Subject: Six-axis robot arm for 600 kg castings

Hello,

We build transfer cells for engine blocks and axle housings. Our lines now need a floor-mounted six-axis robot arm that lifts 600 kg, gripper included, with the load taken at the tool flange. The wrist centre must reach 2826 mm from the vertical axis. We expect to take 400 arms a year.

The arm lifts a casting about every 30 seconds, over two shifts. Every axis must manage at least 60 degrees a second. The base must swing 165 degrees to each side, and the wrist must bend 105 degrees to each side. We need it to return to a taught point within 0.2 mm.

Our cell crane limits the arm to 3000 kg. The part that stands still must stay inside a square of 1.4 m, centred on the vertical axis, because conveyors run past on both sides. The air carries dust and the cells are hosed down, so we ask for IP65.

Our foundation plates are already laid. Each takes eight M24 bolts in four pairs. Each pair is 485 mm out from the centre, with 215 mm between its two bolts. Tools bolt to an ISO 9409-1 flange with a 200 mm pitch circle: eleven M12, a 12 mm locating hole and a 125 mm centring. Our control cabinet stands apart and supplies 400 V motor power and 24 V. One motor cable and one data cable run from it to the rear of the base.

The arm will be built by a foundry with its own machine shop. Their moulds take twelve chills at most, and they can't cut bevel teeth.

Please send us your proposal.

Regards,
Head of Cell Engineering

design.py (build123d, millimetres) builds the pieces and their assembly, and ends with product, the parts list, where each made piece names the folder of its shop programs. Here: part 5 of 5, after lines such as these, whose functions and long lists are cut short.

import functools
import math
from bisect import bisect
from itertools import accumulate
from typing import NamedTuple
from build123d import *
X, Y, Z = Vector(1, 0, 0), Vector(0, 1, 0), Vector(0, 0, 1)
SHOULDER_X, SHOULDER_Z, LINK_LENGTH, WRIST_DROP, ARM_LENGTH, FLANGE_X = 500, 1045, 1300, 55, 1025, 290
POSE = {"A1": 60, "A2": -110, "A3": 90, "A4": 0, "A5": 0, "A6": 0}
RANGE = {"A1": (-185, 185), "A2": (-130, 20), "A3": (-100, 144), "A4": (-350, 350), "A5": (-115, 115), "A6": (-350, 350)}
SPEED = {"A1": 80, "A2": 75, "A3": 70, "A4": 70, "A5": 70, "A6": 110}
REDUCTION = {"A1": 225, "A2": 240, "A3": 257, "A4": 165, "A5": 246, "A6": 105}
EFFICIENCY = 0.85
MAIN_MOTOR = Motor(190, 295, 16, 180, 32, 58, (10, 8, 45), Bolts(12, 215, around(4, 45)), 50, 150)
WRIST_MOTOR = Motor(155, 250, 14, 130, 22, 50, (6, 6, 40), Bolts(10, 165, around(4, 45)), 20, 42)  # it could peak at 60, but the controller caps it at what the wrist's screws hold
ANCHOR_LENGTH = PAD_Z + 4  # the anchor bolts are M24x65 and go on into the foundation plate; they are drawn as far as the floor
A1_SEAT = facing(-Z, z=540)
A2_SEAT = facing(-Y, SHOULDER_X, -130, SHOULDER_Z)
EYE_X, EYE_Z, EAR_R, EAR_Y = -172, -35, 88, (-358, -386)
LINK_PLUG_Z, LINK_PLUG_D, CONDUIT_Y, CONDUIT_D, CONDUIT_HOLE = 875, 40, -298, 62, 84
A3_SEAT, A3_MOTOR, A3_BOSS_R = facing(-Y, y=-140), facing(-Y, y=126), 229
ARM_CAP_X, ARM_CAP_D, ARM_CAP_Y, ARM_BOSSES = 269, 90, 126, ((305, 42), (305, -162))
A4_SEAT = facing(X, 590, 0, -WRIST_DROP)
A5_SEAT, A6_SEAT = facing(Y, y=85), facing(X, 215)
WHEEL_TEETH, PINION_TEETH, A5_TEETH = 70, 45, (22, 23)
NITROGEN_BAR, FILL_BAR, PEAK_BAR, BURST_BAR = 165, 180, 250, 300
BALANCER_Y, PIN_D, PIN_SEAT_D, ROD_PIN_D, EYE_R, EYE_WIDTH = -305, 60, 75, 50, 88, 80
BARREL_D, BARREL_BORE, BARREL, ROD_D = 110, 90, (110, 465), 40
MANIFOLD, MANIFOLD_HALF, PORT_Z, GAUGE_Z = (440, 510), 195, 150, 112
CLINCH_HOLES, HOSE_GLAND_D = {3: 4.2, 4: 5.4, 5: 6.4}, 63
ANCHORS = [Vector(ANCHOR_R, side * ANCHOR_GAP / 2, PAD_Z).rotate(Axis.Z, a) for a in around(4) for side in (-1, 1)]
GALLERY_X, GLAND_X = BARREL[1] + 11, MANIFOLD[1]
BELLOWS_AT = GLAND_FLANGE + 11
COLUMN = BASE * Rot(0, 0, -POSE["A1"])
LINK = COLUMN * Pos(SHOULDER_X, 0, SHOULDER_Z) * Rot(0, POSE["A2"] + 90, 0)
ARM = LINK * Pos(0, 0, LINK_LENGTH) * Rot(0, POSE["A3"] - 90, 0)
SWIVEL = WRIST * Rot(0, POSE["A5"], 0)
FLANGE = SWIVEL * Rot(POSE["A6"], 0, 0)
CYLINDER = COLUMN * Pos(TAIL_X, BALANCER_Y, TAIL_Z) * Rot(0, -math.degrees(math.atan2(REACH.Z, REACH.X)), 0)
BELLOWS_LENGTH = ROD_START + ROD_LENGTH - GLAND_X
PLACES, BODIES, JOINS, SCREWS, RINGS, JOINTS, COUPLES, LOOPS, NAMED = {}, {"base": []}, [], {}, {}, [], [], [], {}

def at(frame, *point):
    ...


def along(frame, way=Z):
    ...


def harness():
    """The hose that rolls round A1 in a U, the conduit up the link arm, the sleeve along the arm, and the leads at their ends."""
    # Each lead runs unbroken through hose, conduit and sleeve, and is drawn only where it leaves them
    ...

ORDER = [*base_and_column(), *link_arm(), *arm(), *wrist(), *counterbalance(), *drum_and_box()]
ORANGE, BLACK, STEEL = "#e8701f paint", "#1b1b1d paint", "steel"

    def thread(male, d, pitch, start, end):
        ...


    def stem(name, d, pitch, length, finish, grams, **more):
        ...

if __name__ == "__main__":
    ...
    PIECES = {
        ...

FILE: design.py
        "Gland nut": {"bought": "lock nut M63x1.5", "material": "PA6", "finish": "black plastic", "grams": 14, "threads": [thread(False, HOSE_GLAND_D, 1.5, (0, 0, 0), (0, 0, 7))]},

        "Anchor bolt": {"bought": f"ISO4017 M24x{ANCHOR_LENGTH}", "finish": "#6c6c70 paint"}, "Anchor washer": {"bought": "ISO7089 M24", "finish": "#6c6c70 paint"},
        **{name: {"bought": f"ribbed sealing plug for a {d} bore", "material": "TPE", "finish": "black plastic", "grams": grams} for name, d, grams in (("Arm cap", ARM_CAP_D, 40), ("Link plug", LINK_PLUG_D, 9))},
        "Breather": stem("one-way breather plug M10x1", 10, 1, 8, "brass", 4), "Band clamp": {"bought": "low-profile band clamp 70, 6 wide", "finish": "zinc steel", "grams": 8, "flexible": True},
        "Screw plug": stem("magnetic screw plug M18x1.5 with captive seal", 18, 1.5, 10, ORANGE, 40), "Gauge cartridge": stem("zeroing gauge cartridge M12x1", 12, 1, 12, "zinc steel", 35),
        "Bursting disc": stem(f"bursting disc in a holder M18x1.5 with captive seal and baffled outlet, {BURST_BAR} bar within 5 %", 18, 1.5, 12, "zinc steel", 90),
        "Filling valve": stem(f"valve M18x1.5 with captive seal, for bleeding and for filling to {FILL_BAR} bar", 18, 1.5, 12, "zinc steel", 110), "Grease nipple": stem("grease nipple M10x1", 10, 1, 8, "zinc steel", 12),
        "Pressure gauge": stem("pressure gauge 63 mm 400 bar M18x1.5 with captive seal", 18, 1.5, 12, "#dcdcdc paint", 220), "Buffer": stem("polyurethane stop buffer 50x40 M10", 10, 1.5, 14, "white plastic", 110, material="TPU"),
        "Accumulator": stem(f"diaphragm accumulator 3.5 l 330 bar, charged to {NITROGEN_BAR} bar, M22x1.5 with captive seal", 22, 1.5, 16, BLACK, 11000),
        "Bellows": {"bought": "rod bellows 40/66, 95 to 370 long", "material": "rubber NBR", "finish": "black rubber", "grams": 180},
        "Grommet": {"bought": "cable grommet for a 64 hole", "material": "rubber EPDM", "finish": "black rubber", "grams": 35},
        "Conduit clamp": {"bought": "hinged conduit clamp NW 56, with a rib that grips a corrugation", "material": "PA6", "finish": "black plastic", "grams": 140},
        "Motor plug": {"bought": "circular plug M23, keyed, 630 V 30 A, IP67", "finish": "#4a4a4c paint", "grams": 130, "threads": [thread(False, 23, 1, (0, 0, -10), (0, 0, 0))]},
        "Motor connector": {"bought": "heavy-duty connector, size 24 B, 690 V 40 A, with flange gasket", "finish": BLACK, "grams": 520}, "Data connector": {"bought": "circular data connector 17 poles 24 V, with flange gasket", "finish": BLACK, "grams": 140}}

    def drive(axis, motor, ratio, **more):
        return {"joint": axis, "by": NAMED[f"{axis} motor"], "rated": round(motor.rated * ratio * EFFICIENCY), "peak": round(motor.peak * ratio * EFFICIENCY), "speed": SPEED[axis], "brake": True, **more}

    def axis(name, parent, body, place, way):
        return {"name": name, "type": "hinge", "on": parent, "moves": body, "at": place.position, "axis": along(place, way), "range": [limit - POSE[name] for limit in RANGE[name]]}

    CABLES = harness()
    SHOW = [(-70, 55, -15, 0, 50, 0, 1.5), (-70, 70, -20, 0, 60, 90, 0.8), (-20, 15, -25, 90, -65, 90, 1.8), (45, 45, -10, 0, 35, -90, 1.6), (0, 0, 0, 0, 0, 0, 1.2)]

    product = {
        "name": "Heavy six-axis robot arm, 600 kg at 2826 mm", "yearly": 400, "pieces": PIECES, "bodies": BODIES, "joins": JOINS,
        "joints": [axis("A1", "base", "column", COLUMN * Pos(A1_SEAT.origin), -Z), axis("A2", "column", "link", LINK * Pos(0, A2_SEAT.origin.Y, 0), Y), axis("A3", "link", "arm", ARM * Pos(A3_SEAT.origin), Y),
                   axis("A4", "arm", "wrist", ARM * Pos(A4_SEAT.origin), X), axis("A5", "wrist", "swivel", SWIVEL, Y), axis("A6", "swivel", "flange", FLANGE * Pos(A6_SEAT.origin), X),
                   {"name": "counterbalance swing", "type": "hinge", "on": "column", "moves": "cylinder", "at": CYLINDER.position, "axis": along(CYLINDER, Y)},
                   {"name": "counterbalance stroke", "type": "slide", "on": "cylinder", "moves": "rod", "at": at(CYLINDER, GLAND_X, 0, 0), "axis": along(CYLINDER, X)}, *JOINTS],
        "loops": [{"between": ["rod", "link"], "at": at(LINK, EYE_X, BALANCER_Y, EYE_Z), "axis": along(LINK, Y)}, *LOOPS],
        "stops": [{"joint": name, "at": RANGE[name][end] - POSE[name], "between": pair}
                  for name, end, pair in (("A2", 0, ["Link arm-1", "Buffer-1"]), ("A2", 1, ["Link arm-1", "Buffer-2"]), ("A3", 0, ["Arm-1", "Buffer-3"]), ("A3", 1, ["Link arm-1", "Buffer-4"]))],
        "springs": [{"copy": "Bellows-1", "from": ["cylinder", at(CYLINDER, GLAND_X + BELLOWS_AT, 0, 0)], "to": ["rod", at(CYLINDER, GLAND_X + BELLOWS_LENGTH, 0, 0)]}],
        "couples": COUPLES,
        "drives": [*(drive(name, MAIN_MOTOR, REDUCTION[name]) for name in ("A1", "A2", "A3")), drive("A4", WRIST_MOTOR, REDUCTION["A4"] * WHEEL_TEETH / PINION_TEETH),
                   drive("A5", WRIST_MOTOR, REDUCTION["A5"] * A5_TEETH[1] / A5_TEETH[0], **{"with": "A4"}), drive("A6", WRIST_MOTOR, REDUCTION["A6"] * WHEEL_TEETH / PINION_TEETH, **{"with": "A5"})],
        "tools": [{"on": "Tool flange-1", "at": at(FLANGE, FLANGE_X, 0, 0), "payload_kg": 600}],
        # Supply, from the controller's cabinet, which holds the six servo modules, the brake outputs and the two-channel stop circuit:
        #   400 V three-phase from each servo module, which also guards its lead: 27 A held and 80 A for a second to A1, A2 and A3, 11 and 22 A to A4, A5 and A6.
        #     Motor connector, hose, conduit and power leads (4 x 4 mm2), whose fourth core earths each motor and the casting that carries it.
        #   24 V, 6 x 1.3 A from the brake outputs, which a stop switches off with the drives: motor connector, and one pair in each power lead (2 x 1 mm2).
        #   24 V, 0.3 A for the resolver board, and its serial link: data connector, and the lead to J1.
        #   Each resolver (excitation, sine, cosine) and each winding's temperature sensor: resolver lead (4 pairs), hose, and J2 to J7 of the board.
        "cables": CABLES, "order": ORDER, "stands": False, "mounted": ["Base-1", *(f"Anchor bolt-{k + 1}" for k in range(len(ANCHORS)))],
        "show": [{"move": dict(zip(POSE, move)), "seconds": seconds} for *move, seconds in SHOW],
        "spec": {"grams": 2650000, "volts": 400, "ip": 65, "mates": [["Tool flange-1", "PCD 200"]],
                 "loads": [{"on": "Tool flange-1", "newtons": 5900, "way": -Z, "at": at(FLANGE, FLANGE_X, 0, 0)}, {"in": "Barrel-1", "bar": PEAK_BAR}],
                 "flows": [{"of": "oil", "bar": PEAK_BAR, "in": at(CYLINDER, BARREL[1] - 20, 0, 32), "out": at(CYLINDER, MANIFOLD[0] - 10, 0, PORT_Z), "bore": 10}]}}
